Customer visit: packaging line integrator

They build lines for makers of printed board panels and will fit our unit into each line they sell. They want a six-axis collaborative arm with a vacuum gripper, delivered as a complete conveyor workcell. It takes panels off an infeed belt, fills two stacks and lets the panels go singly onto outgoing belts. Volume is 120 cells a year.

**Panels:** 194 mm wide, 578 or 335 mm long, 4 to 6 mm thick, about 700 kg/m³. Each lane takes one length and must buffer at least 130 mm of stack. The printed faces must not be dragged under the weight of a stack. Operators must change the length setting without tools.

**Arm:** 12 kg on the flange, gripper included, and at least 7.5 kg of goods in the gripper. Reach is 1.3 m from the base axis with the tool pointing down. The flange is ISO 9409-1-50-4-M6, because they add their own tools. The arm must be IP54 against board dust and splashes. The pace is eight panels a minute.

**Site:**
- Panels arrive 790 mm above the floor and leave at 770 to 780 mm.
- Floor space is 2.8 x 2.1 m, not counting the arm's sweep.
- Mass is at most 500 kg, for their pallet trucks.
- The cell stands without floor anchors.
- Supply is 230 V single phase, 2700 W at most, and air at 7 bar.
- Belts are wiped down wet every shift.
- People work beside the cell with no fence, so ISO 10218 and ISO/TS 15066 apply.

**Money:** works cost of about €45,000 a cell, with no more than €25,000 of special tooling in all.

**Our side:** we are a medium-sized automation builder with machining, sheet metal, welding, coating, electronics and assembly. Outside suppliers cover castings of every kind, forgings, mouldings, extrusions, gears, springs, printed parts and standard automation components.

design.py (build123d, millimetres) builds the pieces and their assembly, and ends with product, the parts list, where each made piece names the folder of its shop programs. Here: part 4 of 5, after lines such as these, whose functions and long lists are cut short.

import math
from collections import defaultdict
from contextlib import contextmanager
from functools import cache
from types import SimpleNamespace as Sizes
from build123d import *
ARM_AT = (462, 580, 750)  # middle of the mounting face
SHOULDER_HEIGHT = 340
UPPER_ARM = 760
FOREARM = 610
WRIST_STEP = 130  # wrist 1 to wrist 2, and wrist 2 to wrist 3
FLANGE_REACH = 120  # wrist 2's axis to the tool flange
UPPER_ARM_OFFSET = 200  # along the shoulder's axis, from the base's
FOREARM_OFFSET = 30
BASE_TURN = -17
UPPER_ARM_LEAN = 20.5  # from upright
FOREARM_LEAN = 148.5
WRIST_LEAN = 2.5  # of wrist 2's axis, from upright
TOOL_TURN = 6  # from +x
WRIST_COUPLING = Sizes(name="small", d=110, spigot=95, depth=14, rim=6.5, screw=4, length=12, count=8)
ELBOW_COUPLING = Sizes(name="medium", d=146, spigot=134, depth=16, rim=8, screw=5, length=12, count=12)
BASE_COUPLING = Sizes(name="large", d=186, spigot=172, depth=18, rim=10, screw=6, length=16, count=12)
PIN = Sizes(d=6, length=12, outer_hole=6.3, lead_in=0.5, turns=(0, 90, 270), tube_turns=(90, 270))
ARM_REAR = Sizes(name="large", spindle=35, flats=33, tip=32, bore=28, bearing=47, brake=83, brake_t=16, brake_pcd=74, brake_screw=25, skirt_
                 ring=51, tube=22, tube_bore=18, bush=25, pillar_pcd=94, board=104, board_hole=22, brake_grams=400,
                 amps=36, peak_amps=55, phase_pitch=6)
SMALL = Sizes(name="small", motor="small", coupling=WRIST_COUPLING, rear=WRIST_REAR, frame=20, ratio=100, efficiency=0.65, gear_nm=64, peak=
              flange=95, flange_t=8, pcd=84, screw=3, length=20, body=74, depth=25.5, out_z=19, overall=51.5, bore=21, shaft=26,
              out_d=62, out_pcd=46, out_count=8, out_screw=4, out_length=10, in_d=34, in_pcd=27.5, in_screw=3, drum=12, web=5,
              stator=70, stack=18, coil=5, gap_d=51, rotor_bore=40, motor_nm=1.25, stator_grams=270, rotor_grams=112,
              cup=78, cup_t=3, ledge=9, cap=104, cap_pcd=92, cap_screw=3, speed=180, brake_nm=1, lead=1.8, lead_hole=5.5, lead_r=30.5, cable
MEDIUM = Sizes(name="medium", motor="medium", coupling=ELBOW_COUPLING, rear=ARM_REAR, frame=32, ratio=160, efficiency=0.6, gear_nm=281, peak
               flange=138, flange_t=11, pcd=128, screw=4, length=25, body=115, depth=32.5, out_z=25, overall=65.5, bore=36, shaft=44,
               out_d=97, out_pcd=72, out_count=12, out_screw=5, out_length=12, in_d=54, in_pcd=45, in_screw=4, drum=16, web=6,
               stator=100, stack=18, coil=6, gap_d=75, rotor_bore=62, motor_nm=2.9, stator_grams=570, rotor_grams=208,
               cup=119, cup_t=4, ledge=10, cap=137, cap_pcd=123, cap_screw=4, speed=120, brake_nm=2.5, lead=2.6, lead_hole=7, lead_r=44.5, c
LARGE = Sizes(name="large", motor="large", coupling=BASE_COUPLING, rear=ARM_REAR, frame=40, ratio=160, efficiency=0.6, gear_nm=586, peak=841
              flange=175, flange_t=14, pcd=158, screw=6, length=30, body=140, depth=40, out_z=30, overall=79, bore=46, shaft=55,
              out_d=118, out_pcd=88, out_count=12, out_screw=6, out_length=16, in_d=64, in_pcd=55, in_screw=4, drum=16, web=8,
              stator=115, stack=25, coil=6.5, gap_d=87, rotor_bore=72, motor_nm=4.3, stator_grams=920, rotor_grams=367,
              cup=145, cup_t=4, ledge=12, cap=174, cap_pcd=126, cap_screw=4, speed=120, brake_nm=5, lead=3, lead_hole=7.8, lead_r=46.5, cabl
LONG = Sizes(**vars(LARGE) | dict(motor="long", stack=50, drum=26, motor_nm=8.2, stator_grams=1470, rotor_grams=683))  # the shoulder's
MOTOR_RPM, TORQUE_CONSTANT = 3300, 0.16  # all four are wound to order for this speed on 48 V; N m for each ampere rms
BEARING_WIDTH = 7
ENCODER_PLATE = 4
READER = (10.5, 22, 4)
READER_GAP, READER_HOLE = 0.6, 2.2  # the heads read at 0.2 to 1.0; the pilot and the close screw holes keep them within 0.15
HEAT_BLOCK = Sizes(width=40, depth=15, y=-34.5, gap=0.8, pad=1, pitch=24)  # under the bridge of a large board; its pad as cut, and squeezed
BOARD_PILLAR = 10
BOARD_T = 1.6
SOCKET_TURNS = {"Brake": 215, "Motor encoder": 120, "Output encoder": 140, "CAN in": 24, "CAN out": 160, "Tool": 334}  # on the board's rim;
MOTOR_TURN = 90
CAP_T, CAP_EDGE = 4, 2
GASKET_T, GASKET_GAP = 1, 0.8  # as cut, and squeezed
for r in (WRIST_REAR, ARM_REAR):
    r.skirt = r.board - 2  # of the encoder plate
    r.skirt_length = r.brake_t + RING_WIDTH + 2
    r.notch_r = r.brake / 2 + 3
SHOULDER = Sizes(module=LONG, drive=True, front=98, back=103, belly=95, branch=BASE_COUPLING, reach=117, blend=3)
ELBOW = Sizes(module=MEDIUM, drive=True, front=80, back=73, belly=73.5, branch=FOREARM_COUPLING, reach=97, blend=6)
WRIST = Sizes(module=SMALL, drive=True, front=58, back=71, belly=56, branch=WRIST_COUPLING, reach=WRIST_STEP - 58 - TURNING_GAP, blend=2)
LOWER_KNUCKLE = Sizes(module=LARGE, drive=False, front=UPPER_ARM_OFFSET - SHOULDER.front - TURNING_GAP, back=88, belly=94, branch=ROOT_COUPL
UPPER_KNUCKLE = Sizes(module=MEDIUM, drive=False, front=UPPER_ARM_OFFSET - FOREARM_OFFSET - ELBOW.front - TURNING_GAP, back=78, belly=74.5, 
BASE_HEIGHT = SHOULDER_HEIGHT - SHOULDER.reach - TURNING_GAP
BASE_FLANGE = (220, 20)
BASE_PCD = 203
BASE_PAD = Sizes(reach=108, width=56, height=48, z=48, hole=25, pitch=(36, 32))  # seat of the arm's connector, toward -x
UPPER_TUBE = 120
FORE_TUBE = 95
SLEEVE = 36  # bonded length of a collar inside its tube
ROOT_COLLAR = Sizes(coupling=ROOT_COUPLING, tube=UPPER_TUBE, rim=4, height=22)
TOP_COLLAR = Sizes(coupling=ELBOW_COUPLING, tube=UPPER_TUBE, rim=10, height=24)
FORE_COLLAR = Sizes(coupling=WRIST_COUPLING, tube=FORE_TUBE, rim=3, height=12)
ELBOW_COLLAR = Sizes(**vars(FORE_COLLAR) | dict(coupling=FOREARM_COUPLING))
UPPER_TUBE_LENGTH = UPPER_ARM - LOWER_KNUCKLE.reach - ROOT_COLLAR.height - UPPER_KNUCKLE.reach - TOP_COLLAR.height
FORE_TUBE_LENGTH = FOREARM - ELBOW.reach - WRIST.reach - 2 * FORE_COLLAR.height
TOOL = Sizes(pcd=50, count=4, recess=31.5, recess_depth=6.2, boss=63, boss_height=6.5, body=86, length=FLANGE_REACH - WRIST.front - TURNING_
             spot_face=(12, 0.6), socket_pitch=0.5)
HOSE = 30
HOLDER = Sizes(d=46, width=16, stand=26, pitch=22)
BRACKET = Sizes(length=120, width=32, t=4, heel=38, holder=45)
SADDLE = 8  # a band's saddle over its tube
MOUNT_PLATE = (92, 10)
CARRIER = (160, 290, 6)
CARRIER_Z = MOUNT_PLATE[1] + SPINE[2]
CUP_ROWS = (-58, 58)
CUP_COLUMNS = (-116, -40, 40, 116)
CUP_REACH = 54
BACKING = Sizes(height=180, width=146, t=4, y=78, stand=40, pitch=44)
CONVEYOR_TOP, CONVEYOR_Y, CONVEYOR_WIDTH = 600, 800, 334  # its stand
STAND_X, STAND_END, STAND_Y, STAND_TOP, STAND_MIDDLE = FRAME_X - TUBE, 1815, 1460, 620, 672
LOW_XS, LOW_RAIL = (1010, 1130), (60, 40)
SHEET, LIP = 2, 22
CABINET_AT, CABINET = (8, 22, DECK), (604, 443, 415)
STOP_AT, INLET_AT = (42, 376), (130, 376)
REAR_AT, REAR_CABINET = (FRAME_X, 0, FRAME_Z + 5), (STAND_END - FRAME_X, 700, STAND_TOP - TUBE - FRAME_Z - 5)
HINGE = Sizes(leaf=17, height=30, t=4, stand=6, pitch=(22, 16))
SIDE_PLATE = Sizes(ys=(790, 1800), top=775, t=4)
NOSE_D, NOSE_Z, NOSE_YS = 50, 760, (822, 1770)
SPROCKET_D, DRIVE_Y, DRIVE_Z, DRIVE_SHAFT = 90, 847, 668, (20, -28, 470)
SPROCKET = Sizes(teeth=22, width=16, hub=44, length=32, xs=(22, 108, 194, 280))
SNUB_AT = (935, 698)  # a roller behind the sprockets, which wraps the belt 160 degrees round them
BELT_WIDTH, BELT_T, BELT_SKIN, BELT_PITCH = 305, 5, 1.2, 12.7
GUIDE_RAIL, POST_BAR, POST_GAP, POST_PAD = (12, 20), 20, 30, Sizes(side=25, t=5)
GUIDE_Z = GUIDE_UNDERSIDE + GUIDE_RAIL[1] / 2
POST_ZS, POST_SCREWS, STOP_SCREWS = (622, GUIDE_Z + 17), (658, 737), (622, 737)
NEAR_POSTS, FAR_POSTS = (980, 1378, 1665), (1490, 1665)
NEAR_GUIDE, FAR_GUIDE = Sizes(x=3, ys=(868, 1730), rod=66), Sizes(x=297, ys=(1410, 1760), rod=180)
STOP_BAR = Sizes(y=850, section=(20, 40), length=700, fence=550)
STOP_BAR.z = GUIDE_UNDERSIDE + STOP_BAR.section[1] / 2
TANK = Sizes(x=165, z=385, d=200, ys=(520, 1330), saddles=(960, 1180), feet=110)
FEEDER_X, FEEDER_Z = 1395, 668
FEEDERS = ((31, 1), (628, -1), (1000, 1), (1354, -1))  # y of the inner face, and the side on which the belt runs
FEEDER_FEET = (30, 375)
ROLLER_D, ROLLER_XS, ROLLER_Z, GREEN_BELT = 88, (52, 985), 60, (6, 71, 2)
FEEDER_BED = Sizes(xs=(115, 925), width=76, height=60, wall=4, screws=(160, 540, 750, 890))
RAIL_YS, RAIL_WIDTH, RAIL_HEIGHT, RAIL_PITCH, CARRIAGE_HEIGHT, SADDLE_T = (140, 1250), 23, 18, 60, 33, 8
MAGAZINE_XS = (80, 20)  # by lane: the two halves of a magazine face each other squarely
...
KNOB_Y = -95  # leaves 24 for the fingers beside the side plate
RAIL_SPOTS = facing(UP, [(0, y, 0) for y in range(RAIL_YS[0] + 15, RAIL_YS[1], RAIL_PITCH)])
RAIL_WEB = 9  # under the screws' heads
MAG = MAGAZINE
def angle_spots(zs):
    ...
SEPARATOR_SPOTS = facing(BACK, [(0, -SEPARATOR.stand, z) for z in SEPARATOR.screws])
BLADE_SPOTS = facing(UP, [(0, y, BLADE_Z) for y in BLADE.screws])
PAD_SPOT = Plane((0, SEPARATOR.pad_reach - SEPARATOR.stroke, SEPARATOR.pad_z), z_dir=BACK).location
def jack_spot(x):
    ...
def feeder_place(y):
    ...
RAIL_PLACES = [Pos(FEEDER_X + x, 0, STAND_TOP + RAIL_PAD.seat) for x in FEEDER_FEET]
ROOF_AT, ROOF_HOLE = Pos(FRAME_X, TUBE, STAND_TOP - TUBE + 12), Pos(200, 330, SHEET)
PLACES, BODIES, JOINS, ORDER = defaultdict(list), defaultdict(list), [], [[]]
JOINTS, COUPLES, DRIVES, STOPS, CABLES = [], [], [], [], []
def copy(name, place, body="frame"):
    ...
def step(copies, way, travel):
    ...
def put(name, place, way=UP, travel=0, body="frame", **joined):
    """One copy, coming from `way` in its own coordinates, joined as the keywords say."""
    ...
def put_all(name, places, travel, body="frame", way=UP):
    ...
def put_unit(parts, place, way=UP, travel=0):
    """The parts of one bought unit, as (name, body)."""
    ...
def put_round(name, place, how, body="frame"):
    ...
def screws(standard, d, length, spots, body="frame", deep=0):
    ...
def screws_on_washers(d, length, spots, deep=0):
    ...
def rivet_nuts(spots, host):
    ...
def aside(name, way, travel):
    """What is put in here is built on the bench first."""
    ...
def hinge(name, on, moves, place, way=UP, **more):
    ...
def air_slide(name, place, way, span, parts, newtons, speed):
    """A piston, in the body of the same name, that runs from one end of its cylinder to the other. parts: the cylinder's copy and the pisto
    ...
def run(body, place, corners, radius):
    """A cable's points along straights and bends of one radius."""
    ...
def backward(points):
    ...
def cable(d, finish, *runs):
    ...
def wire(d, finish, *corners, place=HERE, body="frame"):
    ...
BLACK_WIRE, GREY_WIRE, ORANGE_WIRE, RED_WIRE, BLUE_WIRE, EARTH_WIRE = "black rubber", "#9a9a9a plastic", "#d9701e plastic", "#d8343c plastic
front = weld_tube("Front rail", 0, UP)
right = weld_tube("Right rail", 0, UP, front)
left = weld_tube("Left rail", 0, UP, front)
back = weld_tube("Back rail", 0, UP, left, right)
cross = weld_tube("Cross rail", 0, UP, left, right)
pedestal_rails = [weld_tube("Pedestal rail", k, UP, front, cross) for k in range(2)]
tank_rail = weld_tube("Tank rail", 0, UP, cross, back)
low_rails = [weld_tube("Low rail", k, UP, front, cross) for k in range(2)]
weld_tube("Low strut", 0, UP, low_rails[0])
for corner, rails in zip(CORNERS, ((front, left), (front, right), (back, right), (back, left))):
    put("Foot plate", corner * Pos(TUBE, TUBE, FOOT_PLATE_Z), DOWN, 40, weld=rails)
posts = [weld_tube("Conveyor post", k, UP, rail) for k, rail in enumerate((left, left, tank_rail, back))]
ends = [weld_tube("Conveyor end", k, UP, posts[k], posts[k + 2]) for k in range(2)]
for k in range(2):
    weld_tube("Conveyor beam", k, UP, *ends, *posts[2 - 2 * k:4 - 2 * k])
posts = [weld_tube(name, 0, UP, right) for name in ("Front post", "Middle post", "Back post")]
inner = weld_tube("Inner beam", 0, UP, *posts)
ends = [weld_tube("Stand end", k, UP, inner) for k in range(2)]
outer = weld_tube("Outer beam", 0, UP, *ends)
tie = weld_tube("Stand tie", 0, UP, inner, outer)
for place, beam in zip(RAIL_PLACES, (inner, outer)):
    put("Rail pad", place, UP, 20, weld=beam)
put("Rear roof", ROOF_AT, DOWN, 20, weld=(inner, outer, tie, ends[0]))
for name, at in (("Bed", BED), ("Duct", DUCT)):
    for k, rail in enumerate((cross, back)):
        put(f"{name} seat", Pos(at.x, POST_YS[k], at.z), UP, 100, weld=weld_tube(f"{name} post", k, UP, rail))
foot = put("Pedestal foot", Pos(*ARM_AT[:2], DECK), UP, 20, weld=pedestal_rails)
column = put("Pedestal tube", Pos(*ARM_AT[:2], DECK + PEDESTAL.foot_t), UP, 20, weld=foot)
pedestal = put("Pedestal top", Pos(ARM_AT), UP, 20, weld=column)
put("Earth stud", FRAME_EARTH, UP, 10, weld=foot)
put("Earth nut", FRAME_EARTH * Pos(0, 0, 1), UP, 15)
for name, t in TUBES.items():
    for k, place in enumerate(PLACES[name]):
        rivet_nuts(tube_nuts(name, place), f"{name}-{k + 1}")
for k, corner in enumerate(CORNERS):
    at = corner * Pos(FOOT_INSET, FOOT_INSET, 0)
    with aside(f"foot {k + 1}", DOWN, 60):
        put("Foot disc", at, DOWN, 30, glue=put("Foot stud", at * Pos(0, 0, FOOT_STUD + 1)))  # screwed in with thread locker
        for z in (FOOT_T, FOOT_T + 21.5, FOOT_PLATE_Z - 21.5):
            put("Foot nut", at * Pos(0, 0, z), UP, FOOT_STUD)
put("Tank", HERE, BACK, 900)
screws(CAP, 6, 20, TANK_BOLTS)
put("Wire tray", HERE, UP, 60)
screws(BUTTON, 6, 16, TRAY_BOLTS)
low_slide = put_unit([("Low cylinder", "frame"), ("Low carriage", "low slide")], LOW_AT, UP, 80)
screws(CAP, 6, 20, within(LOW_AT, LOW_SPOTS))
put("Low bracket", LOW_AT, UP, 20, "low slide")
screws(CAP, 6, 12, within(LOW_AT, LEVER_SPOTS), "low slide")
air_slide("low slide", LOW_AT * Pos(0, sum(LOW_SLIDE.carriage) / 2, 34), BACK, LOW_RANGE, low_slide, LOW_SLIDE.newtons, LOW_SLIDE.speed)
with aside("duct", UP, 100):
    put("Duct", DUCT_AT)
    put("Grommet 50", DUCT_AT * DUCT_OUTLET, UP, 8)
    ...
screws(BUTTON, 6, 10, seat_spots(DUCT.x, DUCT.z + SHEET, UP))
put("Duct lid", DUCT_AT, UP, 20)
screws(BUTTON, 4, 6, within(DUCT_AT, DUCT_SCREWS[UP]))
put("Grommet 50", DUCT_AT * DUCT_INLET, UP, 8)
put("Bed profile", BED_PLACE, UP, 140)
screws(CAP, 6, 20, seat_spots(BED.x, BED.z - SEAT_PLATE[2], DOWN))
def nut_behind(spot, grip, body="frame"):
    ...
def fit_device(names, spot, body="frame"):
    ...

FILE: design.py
def fit_units(at, units):
    for name, (size, (x, y)) in units.items():
        put(name, at * Pos(x, y, SHEET), UP, 30)
        screws(BUTTON, 4, 6, within(at * Pos(x, y, SHEET), ear_spots(size)))


def fit_vent(name, place, body="frame"):
    put(name, place, UP, 35, body)
    screws(BUTTON, 4, 10, within(place, shifted(VENT_SPOTS, SHEET)), body)


def earth_stud(name, body="frame"):
    spot = cab * EARTH_STUDS[name][0]
    put("Earth stud", spot, UP, 10, body, weld=f"{name}-1")
    put("Earth nut", spot * Pos(0, 0, 1), UP, 15, body)


def hang_door(name, at, hinges, lock, lock_name, opens, way_out, more):
    """The door comes with its lock; the tongue is fitted from inside, while a wall is still off."""
    latch, lock = f"{name} lock", at * lock
    with aside(name, FRONT, 60):
        put(name.capitalize(), at, body=name)
        more()
        put_unit([(f"{lock_name} body", name), (f"{lock_name} insert", latch)], lock, UP, 20)
        nut_behind(lock, SHEET, name)
    for place in within(at, hinges):
        put_unit([("Hinge leaf", "frame"), ("Hinge door leaf", name)], place, UP, 15)
        for side, body in ((-1, "frame"), (1, name)):
            screws(SUNK_HEAD, 4, 8, within(place, leaf_spots(side)), body)
    ORDER[-1].append({"put": [copy("Lock tongue", lock, latch)], "path": [[0, 20, 0], [0, 0, 30], *way_out]})
    screws(BUTTON, 6, 8, [lock * Pos(0, 0, -15.2) * Rot(180, 0, 0)], latch, 30)
    hinge(latch, name, latch, lock, range=[0, 90])
    hinge(name, "frame", name, at * hinges[0] * Pos(0, 0, HINGE.stand), FRONT, range=[0, opens], after={latch: 90})


cab = Pos(CABINET_AT)
with aside("cabinet base", UP, 40):
    put("Cabinet floor", cab)
    earth_stud("Cabinet floor")
    put("Earth bar", cab * EARTH_BAR.at, UP, 30)
    screws(BUTTON, 4, 6, within(cab * EARTH_BAR.at, EARTH_BAR_SPOTS))
    fit_units(cab, CABINET_UNITS)
    with aside("cabinet back", BACK, 40):
        put("Cabinet back", cab)
        fit_vent("Filter fan", cab * FAN_PLACE)
        fit_vent("Vent", cab * OUTLET_PLACE)
    screws(BUTTON, 4, 6, within(cab, CABINET_SEAMS[BACK][::2]))
screws(BUTTON, 6, 16, within(cab, FLOOR_BOLTS))
put_all("Grommet 50", within(cab, BUNDLE_EXITS), 8)
for d, (thread, spot) in GLANDS.items():
    put(f"Cable gland {d}", cab * spot, UP, 15)
    put(f"Gland nut M{thread}", cab * spot * Pos(0, 0, -SHEET - 5), DOWN, 15)

with aside("cabinet lid", UP, 60):
    put("Cabinet lid", cab)
    earth_stud("Cabinet lid")
    for spot in within(cab, LID_BUTTONS):
        fit_device(["Lid button"], spot)
    fit_device(["Switch guard", "Switch handle"], cab * GUARDED_AT)
    fit_device(["Beacon foot", "Beacon lens"], cab * BEACON_AT)
    JOINS.append([*step([copy("Operator panel", cab * PANEL_AT), copy("Panel screen", cab * PANEL_AT * Pos(0, 0, 8))], UP, 40), "glue"])
    screws(BUTTON, 4, 10, within(cab * PANEL_AT, shifted(PANEL_SPOTS, SHEET)))
screws(BUTTON, 4, 6, within(cab, CABINET_SEAMS[BACK][1::2]))
with aside("cabinet front", FRONT, 80):
    put("Cabinet front", cab)
    earth_stud("Cabinet front")
    put("Hinge post", cab, BACK, 20)
    screws(BUTTON, 4, 10, within(cab, HINGE_POST_SPOTS))
    fit_device(["Stop body", "Stop head"], cab * on_front([STOP_AT])[0])
    put("Inlet", cab * INLET_PLACE, UP, 25)
    screws(BUTTON, 3, 8, within(cab * INLET_PLACE, INLET_SPOTS))
    with aside("lamp plate", FRONT, 45):
        put("Lamp plate", cab)
        for (name, _), spot in zip(LAMPS, within(cab, LAMP_SPOTS)):
            fit_device([name], spot)
    put("Entry plate", cab, FRONT, 10)
    screws(BUTTON, 3, 6, within(cab, LAMP_PLATE_SPOTS + ENTRY_PLATE_SPOTS))
    put("Entry frame", cab * ENTRY_PLACE, UP, 10)
    screws(BUTTON, 4, 8, within(cab * ENTRY_PLACE, ENTRY_SPOTS))
screws(BUTTON, 4, 6, within(cab, CABINET_SEAMS[FRONT]))
put("Door post", cab, FRONT, 30)
hang_door("cabinet door", cab, FRONT_HINGES, FRONT_LOCK, "Lock", 160, [[0, 30, 0], [90, 0, 0]], lambda: earth_stud("Cabinet door", "cabinet door"))
for side, x in ((LEFT, 0), (RIGHT, CAB_W - SHEET)):
    put("Cabinet side", cab * Pos(x, 0, 0), side, 20)
    screws(BUTTON, 4, 6, within(cab, CABINET_SEAMS[side]))
pendant = cab * PENDANT_AT
pendant = step([copy("Pendant", pendant), copy("Pendant screen", pendant * Pos(0, 30, PENDANT_HEIGHT - 1)), copy("Pendant stop", pendant * Pos(-45, -85, PENDANT_HEIGHT))], UP, 20)
JOINS.extend([[pendant[0], "Cabinet lid-1", "rests"], [pendant[1], pendant[0], "glue"]])

rear = Pos(REAR_AT)
put("Rear inner wall", rear, RIGHT, 20)
screws(BUTTON, 6, 16, within(rear, REAR_WALL_BOLTS))
for spot in (rear * REAR_ENTRY[0], ROOF_AT * ROOF_HOLE):
    put("Grommet 70", spot, UP, 8)
with aside("rear floor", RIGHT, REAR_W):
    put("Rear floor", rear)
    fit_units(rear, REAR_UNITS)
screws(BUTTON, 6, 16, within(rear, REAR_FLOOR_BOLTS))
put("Rear outer wall", rear, RIGHT, 50)
screws(BUTTON, 6, 16, within(rear, REAR_ROOF_BOLTS))
screws(BUTTON, 4, 6, within(rear, REAR_FLOOR_SEAMS))
hang_door("rear door", rear, BACK_HINGES, BACK_LOCK, "Knob lock", 180, [[0, REAR_D, 0]], lambda: fit_vent("Vent", rear * VENT_PLACE, "rear door"))
put("Rear back", rear, BACK, 40)
screws(BUTTON, 4, 6, within(rear, REAR_BACK_SEAMS))


# ---------------------------------------------------------------- blue conveyor
BESIDE_BELTS = True


def across(x, y, z):
    """z along +x, x along +y."""
    return Plane((x, y, z), x_dir=BACK, z_dir=RIGHT).location


for name, bolts in zip(("Near side plate", "Far side plate"), CONVEYOR_BOLTS.values()):
    put(name, HERE, UP, 20)
    screws(BUTTON, 6, 16, bolts)
put("Nip guard", HERE, UP, 20)
screws(BUTTON, 6, 16, NIP_GUARD_BOLTS)
put("Infeed socket", INFEED_AT, UP, 10)
screws(CAP, 3, 16, within(INFEED_AT, shifted(SENSOR_SPOTS, INFEED.t)))
for y, z in TIES:
    put("Conveyor tie", across(SIDE_PLATE.t, y, z), BACK, 170)
screws(CAP, 6, 16, on_left(TIES) + on_right(TIES))


def fit_roller(name, y, z, way, travel):
    place = across(SIDE_PLATE.t, y, z)
    shell = put_unit([("Nose axle", "frame"), ("Nose roller", name)], place, way, travel)[1]
    screws(CAP, 6, 16, on_left([(y, z)]) + on_right([(y, z)]))
    hinge(name, "frame", name, place)
    return name, shell


rollers = [fit_roller("snub roller", *SNUB_AT, BACK, 120)]
gear = across(CONVEYOR_WIDTH, DRIVE_Y, DRIVE_Z)
motor = put_unit([("Gearmotor", "frame"), ("Gearmotor output", "belt drive")], gear, UP, 20)
screws(BUTTON, 6, 12, on_left(GEAR_SCREWS, CONVEYOR_WIDTH - SIDE_PLATE.t))  # before the sprockets; later they slide aside for the driver
sprockets = step([copy("Sprocket", across(x, DRIVE_Y, DRIVE_Z), "belt drive") for x in SPROCKET.xs], UP, 170)
with aside("drive shaft", LEFT, DRIVE_SHAFT[2] + 10):
    place = across(DRIVE_SHAFT[1], DRIVE_Y, DRIVE_Z)
    drive_shaft = put("Drive shaft", place, body="belt drive")
    JOINS.extend([key, drive_shaft, "press"] for key in put_all("Shaft key", within(place, KEY_PLACES), 10, "belt drive"))
screws(GRUB, 6, 12, [p * set_screw_spot(DRIVE_SHAFT[0] / 2 + 12, 24) for p in PLACES["Sprocket"]], "belt drive")
bearing = Plane((0, DRIVE_Y, DRIVE_Z), x_dir=BACK, z_dir=LEFT).location
put_unit([("Flange bearing", "frame"), ("Flange bearing ring", "belt drive")], bearing, UP, 40)
screws(GRUB, 5, 5, [bearing * set_screw_spot(DRIVE_SHAFT[0] / 2 + 5, 22)], "belt drive")
screws(CAP, 8, 20, on_left(BEARING_SCREWS, -8))
put_all("Bearing nut", on_right(BEARING_SCREWS, SIDE_PLATE.t), 9)
screws(GRUB, 6, 10, [gear * set_screw_spot(DRIVE_SHAFT[0] / 2 + 10, 128)], "belt drive")
hinge("blue belt", "frame", "belt drive", gear)
DRIVES.append({"joint": "blue belt", "by": motor, "rated": 6, "peak": 12, "speed": 600})
put("Belt bed", HERE, UP, 50)
screws(BUTTON, 4, 8, on_left(BED_SCREWS) + on_right(BED_SCREWS))
rollers += [fit_roller(name, y, NOSE_Z, BACK, 60) for name, y in zip(("near nose", "far nose"), NOSE_YS)]
for name, roller in rollers:
    COUPLES.append({"follows": name, "drive": "blue belt", "between": [roller, sprockets[1]], "belt": "Blue belt-1", "crossed": name == "snub roller"})
put_round("Blue belt", across((CONVEYOR_WIDTH - BELT_WIDTH) / 2, 0, 0), "wound")  # closed by its last hinge rod


def stand_off(name, place, out, zs):
    """A post on pads and spacers, outside a side plate."""
    spots = [Plane(point(place, z=z) + Vector(out) * POST_BAR / 2, z_dir=out).location for z in zs]
    put_all("Post pad", shifted(spots, -POST_BAR - POST_GAP), 10)
    put_all("Post spacer", shifted(spots, POST_PAD.t - POST_BAR - POST_GAP), 10)
    put(name, place, out, 10)
    put_all("Thumb screw", spots, 65)


for name, guide, ys, out, face in (("Near", NEAR_GUIDE, NEAR_POSTS, LEFT, 0), ("Far", FAR_GUIDE, FAR_POSTS, RIGHT, CONVEYOR_WIDTH)):
    x = face + out[0] * (POST_GAP + POST_BAR / 2)
    for y in ys:
        stand_off("Guide post", Pos(x, y, 0), out, POST_SCREWS)
    rods = facing(out, [(guide.x + GUIDE_RAIL[0] * (out is RIGHT), y, GUIDE_Z) for y in ys])
    with aside(f"{name.lower()} guide", -Vector(out), guide.rod + 5):
        put(f"{name} guide", Pos(guide.x, 0, GUIDE_Z))
        put_all(f"{name} guide rod", rods, 10)
        screws(SUNK_HEAD, 5, 20, [p * Pos(0, 0, -GUIDE_RAIL[0]) * Rot(180, 0, 0) for p in rods])
    put_all("Guide knob", [Pos(x, y, GUIDE_Z + 5 + 15) for y in ys], 20)  # the rods slide in their posts; listed with the frame, as set
with aside("stop bar", UP, 100):
    put("Stop bar", HERE)
    put("Fence", HERE, RIGHT, 10)
    screws(CAP, 6, 35, on_right([(STOP_BAR.y, STOP_BAR.z)], STOP_BAR.length + STOP_BAR.section[0]))
    for name, eye in SENSORS.items():
        put(name, eye.place, UP, 10)
        screws(BUTTON, 4, 12, within(eye.place, shifted(BAR_SPOTS, BRACKET_T)))
        put("Sensor", eye.place * eye.aim, UP, 10)
        screws(CAP, 3, 16, within(eye.place * eye.aim, shifted(SENSOR_SPOTS, 11)))
put_all("Fence bracket", FENCE_PLACES, 50, way=RIGHT)
screws(CAP, 6, 12, [p * FENCE_FOOT for p in FENCE_PLACES])
screws_on_washers(6, 20, [p * FENCE_SCREW for p in FENCE_PLACES])
stand_off("Stop post", Pos(-POST_GAP - POST_BAR / 2, STOP_BAR.y, 0), LEFT, (*STOP_SCREWS, STOP_BAR.z))

# ---------------------------------------------------------------- feeders
SLIDING = FEEDERS[1:3]  # pushed along the rails to suit the goods, and clamped by their knobs; listed with the frame, as set
SADDLE_TURNS = (0, 180)  # on the outer rail the knobs stand in the open lane, away from the vibrator
carriages = [[p * Pos(0, y + hand * FOOT_Y, 0) * Rot(0, 0, turn + 90 - 90 * hand) for y, hand in SLIDING] for p, turn in zip(RAIL_PLACES, SADDLE_TURNS)]
for rail, riders in zip(RAIL_PLACES, carriages):
    put("Rail", rail, UP, 40)
    screws(CAP, 6, 16, within(rail, shifted(RAIL_SPOTS, RAIL_WEB)), deep=RAIL_HEIGHT - RAIL_WEB)
    for place, way, end in zip(riders, (FRONT, BACK), RAIL_YS):
        step([copy("Carriage", place)], way, round(abs(end - place.position.Y)) + 45)
    put_all("Feeder saddle", shifted(riders, CARRIAGE_HEIGHT), 15)
    put_all("Saddle knob", [p * Pos(0, KNOB_Y, RAIL_HEIGHT + 30) for p in riders], 35)
for k, (y, hand) in enumerate(FEEDERS):
    at, name, inward = feeder_place(y), f"green belt {k + 1}", (0, hand, 0)
    if (y, hand) not in SLIDING:
        put_all("Feeder block", [Pos(FEEDER_X + x, y + hand * FOOT_Y, STAND_TOP) for x in FEEDER_FEET], 20)
    with aside(f"feeder plate {k + 1}", UP, 20):
        put("Feeder plate right" if hand > 0 else "Feeder plate left", at)
        put("Feeder strip", at * Pos(0, -hand * (FP.t + STRIP.section[0] / 2), STRIP.z), (0, -hand, 0), 10)
        screws(BUTTON, 5, 12, shifted(within(at, outside(hand, [(x, STRIP.z) for x in STRIP.screws])), STRIP.section[0]))
        for unit, spots in UNIT_SCREWS.items():
            place = at * outside_place(hand, unit)
            put(unit, place, UP, 10)
            screws(CAP, 4, UNIT_GRIP[unit] + 5, within(place, shifted(spots, UNIT_GRIP[unit])))
    screws(SUNK_HEAD, 6, 25 if (y, hand) in SLIDING else 70, within(at, foot_spots(hand)))
    with aside(f"feeder bed {k + 1}", UP, 20):
        bed = at * Pos(0, hand * FEEDER_BED.width / 2, BED_MIDDLE)
        rivet_nuts(within(bed, bed_nuts(-hand) + bed_nuts(hand, STAY.screws)), put("Feeder bed", bed))
    screws(CAP, 6, 20, within(at, outside(hand, [(x, ROLLER_Z + 20) for x in FEEDER_BED.screws])))
    if hand > 0:
        bolts, sleeve_end = within(at, VIBRATOR_BOLTS), -FP.t - FEEDER_BED.wall - VIBRATOR.sleeve_length
        put("Vibrator", at * outside_place(hand, "Vibrator"), UP, 80)
        screws_on_washers(VIBRATOR.bolt, VIBRATOR.bolt_length, shifted(bolts, VIBRATOR.foot_t), deep=60)
        put_all("Vibrator sleeve", shifted(bolts, sleeve_end), VIBRATOR.bolt_length, way=DOWN)
        put_all("Vibrator nut", [spot * Rot(180, 0, 0) for spot in shifted(bolts, sleeve_end)], 20)
    drum, idler = (at * roller_place(hand, x) for x in ROLLER_XS)
    motor = put_unit([("Drum axle", "frame"), ("Drum shell", f"drum {k + 1}")], drum, UP, 20)
    tail = put_unit([("Idler axle", "frame"), ("Idler shell", f"idler {k + 1}")], idler, UP, 20)
    screws(BUTTON, 10, 25, within(at, outside(hand, [(ROLLER_XS[0], ROLLER_Z)])), deep=60)
    belt = put("Green belt", at * Pos(0, hand * GREEN_BELT[hand > 0], 0) * Rot(90, 0, 0), (0, 0, -hand), 125)
    stay_y = FEEDER_BED.width + FP.t  # its free face
    with aside(f"idler stay {k + 1}", inward, 20):
        put("Idler stay", at * Pos(0, hand * stay_y + FP.t * (hand < 0), 0))
        place = at * outside_place(-hand, "Tensioner", stay_y)
        put("Tensioner", place, UP, 10)
        screws(CAP, 4, UNIT_GRIP["Tensioner"] + 5, within(place, shifted(TENSIONER_SPOTS, UNIT_GRIP["Tensioner"])))
    screws(CAP, 6, 20, within(at, inside(hand, [(x, ROLLER_Z + 20) for x in STAY.screws], stay_y)))
    for side, depth in ((hand, FP.t), (-hand, stay_y)):
        take_up = at * outside_place(side, "Idler block", depth)
        put("Idler block", take_up, UP, 40)
        screws(BUTTON, 10, 40, [take_up * Pos(0, 0, UNIT_GRIP["Tensioner"])], deep=40)
        screws(CAP, 6, 30, [at * outside_place(side, "Tensioner", depth) * jack_spot(8)])
    hinge(name, "frame", f"drum {k + 1}", drum, (0, 0, hand))
    hinge(f"idler {k + 1}", "frame", f"idler {k + 1}", idler, (0, 0, hand))
    COUPLES.append({"follows": f"idler {k + 1}", "drive": name, "between": [tail[1], motor[1]], "belt": belt})
    DRIVES.append({"joint": name, "by": motor, "rated": 3, "peak": 6, "speed": 540})
    mag, (angle, height) = at * Pos(MAGAZINE_XS[k // 2], 0, 0), ("Tall angle", MAG.tall) if k == 0 else ("Short angle", MAG.short)
    with aside(f"magazine {k + 1}", UP, 60):
        put("Magazine bracket", mag * Pos(0, hand * BRACKET_T / 2, 0))
        for x, way in ((0, RIGHT), (MAG.length, LEFT)):
            put(angle, mag * Plane((x, hand * BRACKET_T, MAG.z + height / 2), x_dir=way, z_dir=Vector(way).cross(Vector(inward))).location, BACK, 10)
        screws(SUNK_HEAD, 4, 8, within(mag, inside(hand, angle_spots([MAG.z + 15]), BRACKET_T + MAG.t)))
        put("Magazine tie", mag * Pos(0, hand * BRACKET_T / 2, MAG.z + height - 15), (0, -hand, 0), 10)
        screws(SUNK_HEAD, 4, 8, within(mag, inside(hand, angle_spots([MAG.z + height - 15]), BRACKET_T + MAG.t)))
        gate, blade, pad = mag * Pos(MAG.length / 2, 0, 0) * Rot(0, 0, 90 - 90 * hand), f"blade {k + 1}", f"pad {k + 1}"
        put_all("Separator spacer", within(gate, SEPARATOR_SPOTS), 10, way=DOWN)
        with aside(f"separator {k + 1}", heading(gate, FRONT), 45):
            separator, *fingers = put_unit([("Separator", "frame"), ("Blade finger", blade), ("Pad finger", pad)], gate)
            put("Separator blade", gate, BACK, 30, blade)
            screws(SUNK_HEAD, 3, 8, within(gate, shifted(BLADE_SPOTS, BLADE.t)), blade)
            put("Pad spacer", gate * PAD_SPOT, UP, 10, pad)
            put("Separator pad", gate * PAD_SPOT * Pos(0, 0, GRIP_PAD.spacer), UP, GRIP_PAD.stud + 2, pad)
        screws(BUTTON, 4, 35, within(gate, shifted(SEPARATOR_SPOTS, SEPARATOR.stand + BRACKET_T)))
    screws(BUTTON, 5, 10, within(mag, inside(hand, MAGAZINE_SCREWS, BRACKET_T)))
    for name, finger, z, span in zip((blade, pad), fingers, (SEPARATOR.blade_z, SEPARATOR.pad_z), ((-SEPARATOR.stroke, 0), (0, SEPARATOR.stroke))):
        air_slide(name, gate * Pos(0, -SEPARATOR.stand, z), BACK, span, [separator, finger], SEPARATOR.newtons, 200)


# ---------------------------------------------------------------- the arm's pose
BESIDE_BELTS = False


def framed(place, at, z, x):
    return place * Plane(at, x_dir=x, z_dir=z).location


BASE_AT = Pos(ARM_AT)
TURNED = BASE_AT * Rot(0, 0, BASE_TURN)  # x toward the wrist, y along the shoulder's axis
UPPER = TURNED * Pos(0, UPPER_ARM_OFFSET, SHOULDER_HEIGHT) * Rot(0, UPPER_ARM_LEAN, 0)  # z along the upper arm
FORE = UPPER * Pos(0, FOREARM_OFFSET - UPPER_ARM_OFFSET, UPPER_ARM) * Rot(0, FOREARM_LEAN - UPPER_ARM_LEAN, 0)
HANGING = FORE * Pos(0, WRIST_STEP, FOREARM) * Rot(0, WRIST_LEAN - FOREARM_LEAN, 0)
SHOULDER_AT = framed(TURNED, (0, 0, SHOULDER_HEIGHT), BACK, DOWN)
LOWER_AT = framed(UPPER, (0, 0, 0), FRONT, UP)
UPPER_AT = framed(UPPER, (0, 0, UPPER_ARM), FRONT, DOWN)
ELBOW_AT = framed(FORE, (0, 0, 0), BACK, UP)
WRIST_1_AT = framed(FORE, (0, 0, FOREARM), BACK, DOWN)
WRIST_2_AT = framed(HANGING, (0, 0, 0), DOWN, FRONT)
WRIST_3_AT = framed(HANGING * Rot(0, 0, TOOL_TURN - BASE_TURN), (0, 0, -WRIST_STEP), RIGHT, UP)
TOOL_AT = WRIST_3_AT * Pos(0, 0, FLANGE_REACH)


def seat_of(h, place):
    return place * Pos(0, 0, h.front - h.module.lip)


def clocked(seat, socket_place):
    """A module's place, turned as the socket that it drives."""
    return Plane(seat.position, x_dir=heading(socket_place, RIGHT), z_dir=heading(seat)).location


def build_joint(name, j, seat, socket_place, body, output, sense=1, **motion):
    """Fills the housing that has just been put: drive cartridge and hub from the front, encoder and board from the rear.
    `body` carries the motor and `output` the hub; sense -1: the hub's link is the nearer to the base."""
    r, out, rotor, forward = j.rear, clocked(seat, socket_place), f"{name} rotor", heading(seat)
    with aside(f"{name} cartridge", forward, round(j.lip - j.board_z)):
        case, flange_ring, wave = step([copy(f"Reducer case {j.name}", seat, body), copy(f"Reducer output {j.name}", out, output), copy(f"Wave generator {j.name}", seat, rotor)], UP, 0)
        shaft = put(f"Rotor shaft {j.motor}", seat, DOWN, 10, rotor)
        screws(CAP, j.in_screw, j.drum + 4, within(seat, input_spots(j, j.input_z - j.drum)), rotor)
        magnets = put(f"Rotor {j.motor}", seat, DOWN, round(j.input_z - j.plate_z), rotor, glue=shaft)
        with aside(f"{name} motor cup", -forward, round(-j.plate_z)):
            cup = put(f"Motor cup {j.motor}", seat, body=body)
            put(f"Lead sleeve {j.name}", seat * lead_spot(j) * Rot(180, 0, 0), UP, 12, body, glue=cup)
            rings = put_unit([(f"Rotor bearing inner {r.name}", rotor), (f"Rotor bearing outer {r.name}", body)], seat * Pos(0, 0, j.wall_z - BEARING_WIDTH), UP, round(-j.brake_z))
            stator = put(f"Stator {j.motor}", seat, UP, round(-j.wall_z), body, glue=cup)
        JOINS.extend([[rings[0], shaft, "glue"], [rings[1], cup, "glue"]])  # a retaining compound that yields to a puller; the reducer alone sets the shaft along its axis
        put_unit([(f"Brake {j.name}", body), (f"Brake disc {j.name}", rotor)], seat * Pos(0, 0, j.brake_z), DOWN, 25)
        screws(SUNK_HEAD, 3, r.brake_screw, within(seat, brake_spots(r, j.brake_z - r.brake_t)), body)
        put(f"Motor encoder ring {r.name}", seat * Pos(0, 0, j.plate_z + 1), DOWN, 8, rotor, press=shaft)
        plate_at = seat * Pos(0, 0, j.plate_z)
        with aside(f"{name} encoder plate", -forward, r.skirt_length + 5):
            plate = put(f"Encoder plate {r.name}", plate_at, body=body)
            put(f"Tube bush {r.name}", plate_at * Pos(0, 0, -ENCODER_PLATE), DOWN, 6, body, press=plate)
            put("Motor read head", plate_at * reader_place(r), UP, r.skirt_length + 5, body)
            put("Output read head", plate_at * reader_place(r) * Pos(0, 0, -ENCODER_PLATE - READER[2]), DOWN, 5, body)
            screws(CAP, 2, 12, within(plate_at * reader_place(r), reader_spots(0, -ENCODER_PLATE - READER[2])), body)
            if r is ARM_REAR:
                riser = put("Heat block", plate_at * Pos(0, 0, -ENCODER_PLATE), DOWN, 5, body)
                screws(SUNK_HEAD, 3, 12, within(plate_at, heat_block_spots(0)), body, r.skirt_length)
                put("Heat pad", seat * Pos(0, HEAT_BLOCK.y, j.board_z), DOWN, 5, body, glue=riser)
        screws(CAP, 3, r.skirt_screw, within(plate_at, skirt_spots(r, -ENCODER_PLATE)), body)
        put_all(f"Pillar M3x{BOARD_PILLAR}", within(seat, pillar_spots(r, j.plate_z - ENCODER_PLATE)), 10, body)
    screws(CAP, j.screw, j.length, within(seat, flange_spots(j, j.flange_t)), body)
    with aside(f"{name} hub", forward, round(j.lip - j.tube_end + 5)):
        hub = put(f"Output hub {j.name}", out, body=output)
        tube_copy = put(f"Cable tube {j.motor}", out, UP, round(j.lip - j.tube_end + 25), output, glue=hub)
        JOINS.extend([pin, hub, "press"] for pin in put_all(f"Hub dowel {j.name}", within(out, hub_dowel_places(j)), 2 * j.web + j.coupling.depth, output, DOWN))
        put_round(f"Joint seal {j.name}", out * Pos(0, 0, j.lip - 4), "opened", output)
    screws(CAP, j.out_screw, j.out_length, within(out, output_spots(j, j.out_z + j.web)), output)
    put(f"Output encoder ring {r.name}", out * Pos(0, 0, j.tube_end), DOWN, 70, output, press=tube_copy)
    board_at = seat * Pos(0, 0, j.board_z) * Rot(180, 0, 0)
    with aside(f"{name} board", -forward, 70):
        put(f"Drive board {j.name}", board_at, body=body)
        put(f"Board grommet {r.name}", board_at, UP, 5, body)
    screws(CAP, 3, 6, within(seat, pillar_spots(r, j.board_z - BOARD_T)), body)
    hinge(name, *(body, output)[::sense], seat, **motion)
    hinge(rotor, body, rotor, seat)
    ratio = j.ratio + 1  # the flexspline is held, so the output turns with the motor
    rated, peak = (nm * ratio * j.efficiency for nm in (min(j.motor_nm, r.amps * TORQUE_CONSTANT), r.peak_amps * TORQUE_CONSTANT))
    COUPLES.append({"follows": rotor, "drive": name, "ratio": sense * ratio, "between": [wave, flange_ring], "unit": True})
    DRIVES.append({"joint": name, "by": [stator, magnets], "rated": int(min(j.gear_nm, rated)), "peak": int(min(j.peak, peak)), "speed": j.speed, "brake": True})
    top = j.board_z - BOARD_T - 3
    # To the board's sockets: phases, brake coil, motor encoder, output encoder
    for k in (-1, 0, 1):
        x, y, way, pin = j.lead_r + j.lead * (0.29 if k else -0.58), k * j.lead / 2, r.board / 2 + 4 * j.lead, k * r.phase_pitch
        wire(j.lead, ORANGE_WIRE, (x, y, j.stack_z - j.coil), (x, y, j.brake_z - 7), (way, y, j.plate_z - 3), (way, pin, top), (r.board / 2 - 13, pin, top),
             place=seat * Rot(0, 0, MOTOR_TURN), body=body)
    for turn, d, start, z, finish in ((SOCKET_TURNS["Brake"], 2, (r.brake / 2, 0), j.brake_z - 9, RED_WIRE),
                                      (SOCKET_TURNS["Motor encoder"], 1.6, (r.ring / 2 + READER_GAP + READER[0], 0), j.plate_z + 2, GREY_WIRE),
                                      (SOCKET_TURNS["Output encoder"], 1.6, (r.ring / 2 + READER[0], -6), j.plate_z - ENCODER_PLATE - 2, GREY_WIRE)):
        way = r.board / 2 + 5
        wire(d, finish, (*start, z), (way, 0, z), (way, 0, top), (min(r.board / 2 - 2, way - 3.2 * d - 1), 0, top), place=seat * Rot(0, 0, turn), body=body)
    return hub


def pin_to(inner, outer, spots, body):
    for spot in spots:
        put("Coupling pin", spot, UP, PIN.length + 2, body, press=inner, glue=outer)


def couple(coupling, place, body, spigot, housing):
    screws(SUNK_HEAD, coupling.screw, coupling.length, within(place, socket_spots(coupling)), body)
    pin_to(spigot, housing, within(place, socket_pin_spots(coupling)), body)
    put_round(f"Cover band {coupling.name}", place * Pos(0, 0, -coupling.depth), "opened", body)


def mouth(h, place):
    return place * branch_place(h)


def front_mouth(h, place):
    return place * Pos(0, 0, h.front)

J1_SEAT = BASE_AT * Pos(0, 0, BASE_HEIGHT - LARGE.lip) * Rot(0, 0, 180)
J2_SEAT, J3_SEAT = seat_of(SHOULDER, SHOULDER_AT), seat_of(ELBOW, ELBOW_AT)
J4_SEAT, J5_SEAT, J6_SEAT = (seat_of(WRIST, p) for p in (WRIST_1_AT, WRIST_2_AT, WRIST_3_AT))
TOOL_MOUTH = TOOL_AT * Pos(0, 0, -TOOL.length) * Rot(180, 0, 0)
BEND = FOREARM_LEAN - UPPER_ARM_LEAN

# The ranges are the arm's own. In this cell the controller keeps it off the frame, the belts and itself.
# Each board lies under its joint's cap. The base's is plugged to its connector on the bench, through the open underside, and is reached there again with the arm off its dowels.
for name, turn in (("Base dowel", DOWEL_TURN), ("Base relieved pin", DOWEL_TURN + 180)):
    put(name, BASE_AT * Rot(0, 0, turn) * Pos(BASE_PCD / 2, 0, -12), UP, 20, press=pedestal)
with aside("base joint", UP, 20):
    put("Base housing", BASE_AT)
    hub = build_joint("base", LARGE, J1_SEAT, mouth(SHOULDER, SHOULDER_AT), "frame", "shoulder", range=[-270 - BASE_TURN, 270 - BASE_TURN])
    put("Cable bush", BASE_AT * PAD_PLACE * Pos(0, 0, -20.5), UP, 25, glue="Base housing-1")
    put("Arm connector", BASE_AT * PAD_PLACE, UP, 10)
    screws(CAP, 4, 16, within(BASE_AT * PAD_PLACE, shifted(PAD_SPOTS, 4)))
BASE_BRACKET_AT = BASE_AT * Rot(0, 0, -30) * Pos(BASE_PCD / 2, 0, BASE_FLANGE[1])
with aside("base holder", UP, 10):
    put("Base bracket", BASE_BRACKET_AT)
    put("Hose holder", BASE_BRACKET_AT * BASE_HOLDER, UP, 10)
    screws(BUTTON, 4, 14, within(BASE_BRACKET_AT * BASE_HOLDER, shifted(HOLDER_SPOTS, BASE_BRACKET.t)))
screws(CAP, 8, 30, within(BASE_AT, BASE_BOLTS[:5]))
screws(CAP, 8, 35, within(BASE_AT, shifted(BASE_BOLTS[5:], BASE_BRACKET.t)))

with aside("shoulder joint", UP, 25):
    housing = put("Shoulder housing", SHOULDER_AT, body="shoulder")
    shoulder_hub = build_joint("shoulder", LONG, J2_SEAT, front_mouth(LOWER_KNUCKLE, LOWER_AT), "shoulder", "upper arm", range=[-175 - UPPER_ARM_LEAN, 175 - UPPER_ARM_LEAN])
couple(BASE_COUPLING, mouth(SHOULDER, SHOULDER_AT), "shoulder", hub, housing)
housing = put("Lower knuckle", LOWER_AT, DOWN, 25, "upper arm")
couple(BASE_COUPLING, front_mouth(LOWER_KNUCKLE, LOWER_AT), "upper arm", shoulder_hub, housing)


def fit_link(name, length, body, housing, start, low, end, high):
    """A tube with a collar bonded and pinned into each end, from the housing's socket at `start` to the one at `end`; low and high: the collars' names and sizes."""
    tube_at = start * Pos(0, 0, low[1].height)
    spots = within(tube_at, shifted(tube_pin_spots(low[1].tube, length), -0.2))
    with aside(name.lower(), heading(start), 25):
        tube_copy, collars = put(name, tube_at, body=body), []
        for place, (collar, _), pins in ((start, low, spots[:2]), (end, high, spots[2:])):
            collars.append(put(collar, place, DOWN, SLEEVE + 5, body, glue=tube_copy))
            pin_to(collars[-1], tube_copy, pins, body)
    couple(low[1].coupling, start, body, collars[0], housing)
    return collars[1]


collar = fit_link("Upper arm tube", UPPER_TUBE_LENGTH, "upper arm", housing, mouth(LOWER_KNUCKLE, LOWER_AT), ("Root collar", ROOT_COLLAR), mouth(UPPER_KNUCKLE, UPPER_AT), ("Top collar", TOP_COLLAR))
knuckle = put("Upper knuckle", UPPER_AT, LEFT, 25, "upper arm")
couple(ELBOW_COUPLING, mouth(UPPER_KNUCKLE, UPPER_AT), "upper arm", collar, knuckle)
with aside("elbow joint", heading(ELBOW_AT, DOWN), 25):
    housing = put("Elbow housing", ELBOW_AT, body="forearm")
    hub = build_joint("elbow", MEDIUM, J3_SEAT, front_mouth(UPPER_KNUCKLE, UPPER_AT), "forearm", "upper arm", -1, range=[-175 - BEND, 175 - BEND])
couple(ELBOW_COUPLING, front_mouth(UPPER_KNUCKLE, UPPER_AT), "upper arm", hub, knuckle)
spigot = fit_link("Forearm tube", FORE_TUBE_LENGTH, "forearm", housing, mouth(ELBOW, ELBOW_AT), ("Elbow collar", ELBOW_COLLAR), mouth(WRIST, WRIST_1_AT), ("Forearm collar", FORE_COLLAR))
WRISTS = (("wrist 1", WRIST_1_AT, J4_SEAT, mouth(WRIST, WRIST_2_AT), "forearm", "wrist 1 link", [FOREARM_LEAN - 355, FOREARM_LEAN - 5]),
          ("wrist 2", WRIST_2_AT, J5_SEAT, mouth(WRIST, WRIST_3_AT), "wrist 1 link", "wrist 2 link", [-270, 270]),
          ("wrist 3", WRIST_3_AT, J6_SEAT, TOOL_MOUTH, "wrist 2 link", "tool", [-270, 270]))
for name, place, seat, driven, body, output, span in WRISTS:
    with aside(f"{name} joint", heading(place, LEFT), 20):
        housing = put("Wrist housing", place, body=body)
        hub = build_joint(name, SMALL, seat, driven, body, output, range=span)
    couple(WRIST_COUPLING, mouth(WRIST, place), body, spigot, housing)
    spigot = hub
with aside("tool flange", heading(TOOL_AT), 20):
    tool_flange = put("Tool flange", TOOL_AT, body="tool")
    put("Tool socket", TOOL_AT * TOOL_SOCKET, UP, 10, "tool")
couple(WRIST_COUPLING, TOOL_MOUTH, "tool", spigot, tool_flange)
for h, place, body in ((SHOULDER, SHOULDER_AT, "shoulder"), (LOWER_KNUCKLE, LOWER_AT, "upper arm"), (UPPER_KNUCKLE, UPPER_AT, "upper arm"), (ELBOW, ELBOW_AT, "forearm"),
                       *[(WRIST, w[1], w[4]) for w in WRISTS]):
    j, face = h.module, place * Pos(0, 0, -h.back - GASKET_GAP)
    put(f"Cap gasket {j.name}", face * Pos(0, 0, (GASKET_GAP - GASKET_T) / 2), DOWN, 10, body)
    put(f"Cap {j.name}", face, DOWN, 10, body)
    screws(SUNK_HEAD, j.cap_screw, 12, within(face, cap_spots(j, -CAP_T)), body)  # with thread sealant

# ---------------------------------------------------------------- gripper
with aside("gripper", heading(TOOL_AT), 15):
    mount = put("Gripper mount", TOOL_AT, body="tool")
    spine = put("Gripper spine", TOOL_AT, UP, 10, "tool", weld=mount)
    put("Gripper plate", TOOL_AT, UP, 10, "tool", weld=spine)
    put("Tool dowel", TOOL_AT * TOOL_PIN * Pos(0, 0, -6), DOWN, 12, "tool", press=mount)
    put("Tool pilot", TOOL_AT, DOWN, 12, "tool", press=mount)
    for spot in within(TOOL_AT, CUP_SPOTS):
        put_unit([("Cup stem", "tool"), ("Vacuum cup", "tool")], spot, UP, 50)
    put_all("Stem nut", within(TOOL_AT, shifted(CUP_SPOTS, -CARRIER[2] - 8.4)), CARRIER_Z + 10, "tool", DOWN)
    for name, place, grip in (("Hose end", HOSE_END_AT, 12), ("Gripper valve", VALVE_AT, 25), ("Ejector", EJECTOR_AT, 30), ("Vacuum switch", SWITCH_AT, 25)):
        put(name, TOOL_AT * place, UP, 10, "tool")
        screws(CAP, 4, 16 if grip == 12 else grip + 5, within(TOOL_AT * place, shifted(UNIT_SPOTS, grip)), "tool", 40)
screws(CAP, 6, 20, within(TOOL_AT, shifted(TOOL_BOLTS, MOUNT_PLATE[1])), "tool", CARRIER_Z + CUP_REACH)
for turn in (0, 180):
    place = TOOL_AT * Rot(0, 0, turn) * Pos(0, BACKING.y, CARRIER_Z + CARRIER[2])
    put_all("Backing spacer", within(place, STAND_SPOTS), 20, "tool")
    put("Backing plate", place * Pos(0, 0, BACKING.stand), UP, 20, "tool")
    screws(SUNK_HEAD, 4, 50, within(place, shifted(STAND_SPOTS, BACKING.stand + BACKING.t)), "tool")

# ---------------------------------------------------------------- hose holders: link, distance along it, and where they stand round it
HOLDERS = []
for link, body, tube_name, d, turn, way, alongs in ((UPPER, "upper arm", "Upper arm tube-1", UPPER_TUBE, 202, FRONT, (214, 598)), (FORE, "forearm", "Forearm tube-1", FORE_TUBE, 270, FRONT, (197, 492))):
    for along in alongs:
        saddle = framed(link * Rot(0, 0, turn), (d / 2 + SADDLE, 0, along), RIGHT, way)
        JOINS.append([put_round(f"Tube band {d}", saddle, "opened", body), tube_name, "clamp"])
        holder = saddle * Pos(BRACKET.holder, 0, BRACKET.t)
        with aside(f"hose holder {len(HOLDERS) + 1}", heading(saddle), 15):
            put("Hose bracket", saddle, body=body)
            put("Hose holder", holder, UP, 10, body)
            screws(BUTTON, 4, 12, within(holder, shifted(HOLDER_SPOTS, BRACKET.t)), body)
        screws(BUTTON, 5, 10, within(saddle, shifted(SADDLE_SPOTS, BRACKET.t)), body)
        HOLDERS.append([body, xyz(point(holder, z=HOLDER.stand)), xyz(heading(link))])


# ---------------------------------------------------------------- cables
# Supply: 230 V from the C20 inlet, through the 16 A mains breaker and the main switch, to two supplies. The earth core ends on the earth bar. From there one wire each
#   goes to both supplies and to a welded stud on floor, lid, front, door and frame. Back and sides are bonded by toothed washers, which aren't drawn
#   48 V 42 A (arm supply), through the arm breaker's 32 A channel, the safety contactor's first pole and the orange cable, to the base's connector and from board to board.
#     The elbow's board feeds the wrist's thinner cores through a 20 A fuse, and the last board the tool socket through a 1 A fuse. The controller keeps
#     the arm under 30 A and the wrist under 18 A. Phase currents: base, shoulder and elbow 36 A, 55 A for a second; each wrist 8 and 12 A.
#     The same harness carries the CAN bus; each board makes its own 12, 5 and 3.3 V.
#   48 V brake rail (arm supply), through the breaker's 2 A channel, the contactor's second pole, the key switch at rest, the black cable and the harness.
#     It is the only supply of the six coils, which take 1.5 A at half duty.
#   24 V 20 A (logic supply), through the branch fuses: belt drive unit 12 A (blue belt 4 A, green belts 1.5 A each), by way of the contactor's third pole;
#     controller 4 A, buffer battery 3 A, valve island and dump valve 2 A; panel and pendant, lamps and beacon, fan, and sensors with the infeed socket 1 A each,
#     by way of the controller's terminals.
#   24 V 2 A standby (buffer battery), by the black cable and the harness to every board. It is never cut, and reaches the processors, the encoders and their
#     turn counters, but no bridge and no brake. Only while the sprung key switch is held over and the last lid button is held down do their contacts put the battery
#     on the brake rail; the joint chosen with the other lid buttons then lifts its brake, so the arm can be pushed away without drive power.
# Each joint's board has the bridge for its motor (three orange leads), the switch for its brake (red lead) and the inputs of its two encoders (grey leads).
#   It reads its brake switch back at every start and stop, and the controller leaves the contactor open if one has failed.
# Both stop buttons act on two channels, as a stop of category 1: the drives ramp down for 0.5 s at most and the brakes close. Then each channel drops its half
#   of the contactor, which cuts motors, brake coils and belts alike. At once the belts lose their enable (thin orange cable) and the dump valve vents the valve island;
#   sprung out, the blades keep the stacks up.
# Shop air fills the tank. Its one outlet, the blue line, goes to the service unit, whose lockable shut-off vents all that follows, the gripper too.
#   Behind the filter-regulator one branch passes the dump valve to the valve island, which feeds the separators, the vibrators and, through its regulator, the low cylinder.
#   The other, the red line, goes to the black hose. In a stop the gripper's bistable valve stays as it was: empty cups take no air, and over held goods
#   the ejector's non-return valve keeps the vacuum, and its nozzle blows only to make up leaks.
#   To let the goods go, the valve's second station sends a pulse of air into the distributor, behind the non-return valve. Without power it is shut.
# The hose has slack for the cell's work, and is taken off for the full ranges of the axes
# A cable of several cores is drawn as one; its plugs, its ties, and the pendant's lead to the service socket aren't drawn
def out_of_board(j, seat, body, d):
    """From the board, round and forward into the cable tube."""
    z, radius = j.board_z - BOARD_T - HARNESS_RISE[d], 3.1 * d
    return run(body, seat * Rot(0, 0, 180), [(radius + 2, 0, z), (-1.5, 0, z), (-1.5, 0, z + radius + 2)], radius)


def tube_mouth(j, seat, output):
    return [[output, xyz(point(seat, z=z)), xyz(heading(seat))] for z in (0, j.out_z + j.web + 2)]


def into_board(h, place, body, d):
    """From the branch, back along the motor cup and round onto the board."""
    j, radius = h.module, 3.1 * d
    z = h.front - j.lip + j.board_z - BOARD_T - d / 2 - 2.5
    return run(body, place, [(j.cable_way + radius + 1, 0, 0), (j.cable_way, 0, 0), (j.cable_way, 0, z), (j.cable_way - radius - 2, 0, z)], radius)


# Loose, fine-stranded single cores with no sheath, tied at the boards only, so that they wind round each other as a joint turns:
# two for 48 V (6 mm2 to the shoulder, 4 to the elbow, 2.5 in the wrist), the CAN pair, one of 0.14 mm2 for the 24 V standby rail, and two of 0.14 for the brake rail
HARNESS = (9, 7, 5)
HARNESS_RISE = {9: 15, 7: 10, 5: 6.4, 2.8: 5}  # over the board, by the bundle's diameter
board_face = LARGE.board_z - BOARD_T - 6
cable(HARNESS[0], BLACK_WIRE, run("frame", J1_SEAT, [(BASE_PAD.reach, 0, BASE_PAD.z - BASE_HEIGHT + LARGE.lip), (80, 0, BASE_PAD.z - BASE_HEIGHT + LARGE.lip), (55, 0, board_face), (44, 0, board_face)], 28))
cable(HARNESS[0], BLACK_WIRE, out_of_board(LARGE, J1_SEAT, "frame", HARNESS[0]), tube_mouth(LARGE, J1_SEAT, "shoulder")[:1], into_board(SHOULDER, SHOULDER_AT, "shoulder", HARNESS[0]))
cable(HARNESS[1], BLACK_WIRE, out_of_board(LONG, J2_SEAT, "shoulder", HARNESS[1]), tube_mouth(LONG, J2_SEAT, "upper arm"),
      run("upper arm", UPPER, [(0, -60, 0), (0, 0, 0), (0, 0, UPPER_ARM), (0, -60, UPPER_ARM)], 45),
      backward(tube_mouth(MEDIUM, J3_SEAT, "upper arm")), backward(out_of_board(MEDIUM, J3_SEAT, "forearm", HARNESS[1])))
cable(HARNESS[2], BLACK_WIRE, backward(into_board(ELBOW, ELBOW_AT, "forearm", HARNESS[2])), into_board(WRIST, WRIST_1_AT, "forearm", HARNESS[2]))
for (_, _, seat, _, body, output, _), (_, place, *_) in zip(WRISTS, WRISTS[1:]):
    cable(HARNESS[2], BLACK_WIRE, out_of_board(SMALL, seat, body, HARNESS[2]), tube_mouth(SMALL, seat, output), into_board(WRIST, place, output, HARNESS[2]))
socket_z = TOOL.socket_z - TOOL.length
cable(2.8, BLACK_WIRE, out_of_board(SMALL, J6_SEAT, "wrist 2 link", 2.8), tube_mouth(SMALL, J6_SEAT, "tool"),
      run("tool", TOOL_AT, [(0, 0, socket_z - 14), (0, 0, socket_z), (0, TOOL.body / 2 - 7, socket_z)], 12))


def loop(body, place, *points):
    """Free points of a hanging line, each with its direction."""
    return [[body, xyz(point(place, *p)), xyz(heading(place, w).normalized())] for p, w in points]


cable(HOSE, BLACK_WIRE, loop("frame", HERE, ((578, 455, 295), BACK), ((610, 560, 400), (0.25, 0.1, 1)), ((641, 534, 690), UP)),
      loop("frame", BASE_BRACKET_AT * BASE_HOLDER, ((0, 0, HOLDER.stand), FRONT)),
      loop("shoulder", TURNED, ((70, -112, 140), (-1, -0.45, 0.3)), ((-90, -125, 183), (-1, 0.45, 0.25)), ((-178, 0, 262), (0.1, 0.75, 0.9))),
      loop("upper arm", TURNED, ((-98, 135, 405), (0.5, 0.55, 0.9))), HOLDERS[:2],
      loop("upper arm", TURNED, ((116, 160, 1078), (0.3, -0.7, 0.7))), loop("forearm", TURNED, ((168, 40, 1112), (0.4, -1, 0)), ((220, -58, 1112), (0.65, -0.6, -0.45)), ((290, -78, 1030), (0.6, 0, -0.8))), HOLDERS[2:],
      loop("forearm", TURNED, ((562, -76, 505), (-0.05, 0, -1))), loop("wrist 2 link", TURNED, ((556, -55, 385), (0.1, 0.25, -1)), ((625, 20, 290), (0.75, 0.75, 0))),
      loop("tool", TOOL_AT * HOSE_END_AT, ((-26, 0, 30), RIGHT)))

# Air on the gripper: hose end, valve, ejector, and from there to every cup and the vacuum switch
VALVE_PORTS, EJECTOR_PORTS = ((-32, 0), (32, 0), (0, -10)), ((-34, 0), (0, 14), (0, -14), (34, 0), (-34, -18))
on_tool = dict(place=TOOL_AT, body="tool")
wire(6, RED_WIRE, (66, 70, 70), (66, 70, 118), (36, 110, 118), (-14, 110, 86), (-14, 68, 86), **on_tool)
wire(6, BLUE_WIRE, (-14, 68, 150), (-14, 104, 135), (4, 112, 165), (4, 73, 178), **on_tool)
wire(6, BLUE_WIRE, (-24, 68, 118), (-24, 116, 118), (-14, 116, 178), (-14, 73, 178), **on_tool)  # blow-off
for x in CUP_ROWS:
    side = math.copysign(1, x)
    wire(6, BLUE_WIRE, (4 + 14 * side, 73, 212), (4 + 14 * side, 104, 212), (x, 116, 186), (x, 116, CARRIER_Z - 36), **on_tool)
    for a, b in zip(CUP_COLUMNS, CUP_COLUMNS[1:]):
        wire(6, BLUE_WIRE, (x, a, CARRIER_Z - 36), (x + 8 * side, a, CARRIER_Z - 64), (x + 8 * side, b, CARRIER_Z - 64), (x, b, CARRIER_Z - 36), **on_tool)
wire(6, BLUE_WIRE, (4, 73, 246), (4, 100, 246), (104, 80, 225), (104, 14, 205), (68, 14, 205), **on_tool)
wire(5, BLUE_WIRE, point(TOOL_SOCKET, z=10), (0, 80, socket_z), (60, 80, socket_z), (60, 70, 22), **on_tool)  # tool socket to the module in the hose end
wire(4, BLACK_WIRE, (20, 52, 70), (20, 52, 112), (2, 52, 118), **on_tool)  # the valve's coils
wire(4, BLACK_WIRE, (70, 60, 70), (70, 60, 130), (56, 14, 140), (56, 14, 180), **on_tool)  # vacuum switch

# From the cabinet to the arm, and along the wire tray to the rear cabinet
plug = point(BASE_AT * PAD_PLACE, z=122)
DRIVES_TOP, ISLAND_TOP, DUMP_TOP, SERVICE_TOP, REGULATOR_TOP = (point(rear, *at, SHEET + size[2]) for size, at in REAR_UNITS.values())
cable(14, ORANGE_WIRE, loop("frame", HERE, (tuple(plug), (-1, 0, -0.3)), ((90, 580, 745), (-1, 0, -0.6)), ((-42, 572, 600), (-0.2, -0.1, -1)), ((30, 552, 520), (1, 0, -0.05)),
                            ((158, 490, 470), FRONT), ((158, 440, 470), FRONT), ((400, 200, 470), (1, -1, 0)), ((453, 144, 323), DOWN)))
cable(8, BLACK_WIRE, loop("frame", HERE, (tuple(plug + Vector(14, 18, -8)), (-1, 0.6, -0.6)), ((97, 630, 689), (-1, -0.1, -0.85)), ((10, 605, 580), (-0.1, -0.3, -1)), ((80, 562, 537), (1, -0.15, -0.1)),
                          ((193, 490, 470), FRONT), ((193, 440, 470), FRONT), ((323, 180, 430), (0, 0, -1))))


def along_tray(u, v, unit_top):
    """From the wire tray's far end into the rear cabinet; u and v: the place in the bundle."""
    x, y, z = unit_top
    return [(1345 + u, 660 - u, 306 + v), (1345 + u, 70 + 2 * u, 272 + v), (1345 + u, 70 + 2 * u, 490 + v), (1345 + u, 290 + u, 470 + v), (x, 290 + u, 468 + v), (x, y + u - 55, z)]


def out_of_cabinet(u, v, *corners):
    """From a terminal, through the upper grommet, to the wire tray; u and v: the place in the bundle."""
    x, z = BUNDLE_EXITS[1].position.X + 0.8 * u, BUNDLE_EXITS[1].position.Z + 0.8 * v
    *first, (y, level) = corners
    return [point(cab, *c) for c in (*first, (x, y, level), (x, y, z), (x, 638 - u, z))]


for d, finish, u, v, start, top in (
        (14, BLACK_WIRE, 0, 8, out_of_cabinet(0, 8, (445, 190, 102), (445, 190, 290), (200, 290)), DRIVES_TOP),  # the belts' 24 V, from the contactor
        (12, BLACK_WIRE, 15, 4, out_of_cabinet(15, 4, (340, 330, 192), (340, 330, 315), (170, 315)), ISLAND_TOP),  # the valves' coils
        (9, ORANGE_WIRE, -13, -6, out_of_cabinet(-13, -6, (340, 360, 192), (340, 360, 265), (240, 265)), DRIVES_TOP),  # fieldbus, enable, and the dump valve's coils
        (7, RED_WIRE, -4, -12, out_of_cabinet(-4, -12, (570, 433, 60), (330, 60)), SERVICE_TOP),  # the gripper's air, from the branch
        (7, BLUE_WIRE, 6, -10, [(TANK.x + TANK.d / 2, 1070, TANK.z), (620, 1070, TANK.z), (620, 654, 340)], SERVICE_TOP),  # tank to shut-off
        (6, BLACK_WIRE, -18, 4, [(415, DRIVE_Y + 220, DRIVE_Z + 20), (415, DRIVE_Y + 260, DRIVE_Z + 20), (415, DRIVE_Y + 260, 300), (640, 678, 310)], DRIVES_TOP)):  # blue belt's motor
    wire(d, finish, *start, (760, 660 - u, 306 + v), *along_tray(u, v, top))
for finish, u, v, x in ((RED_WIRE, -25, -4, -10), (BLUE_WIRE, -9, -17, 10)):  # the low cylinder's two ports
    wire(6, finish, *[point(LOW_AT, x, y, 36) for y in (LOW_SLIDE.travel[1] + LOW_SLIDE.cap, 600)], (LOW_XS[1] + x + 40, 660 - u, 306 + v), *along_tray(u, v, REGULATOR_TOP + (0, 72, 0)))
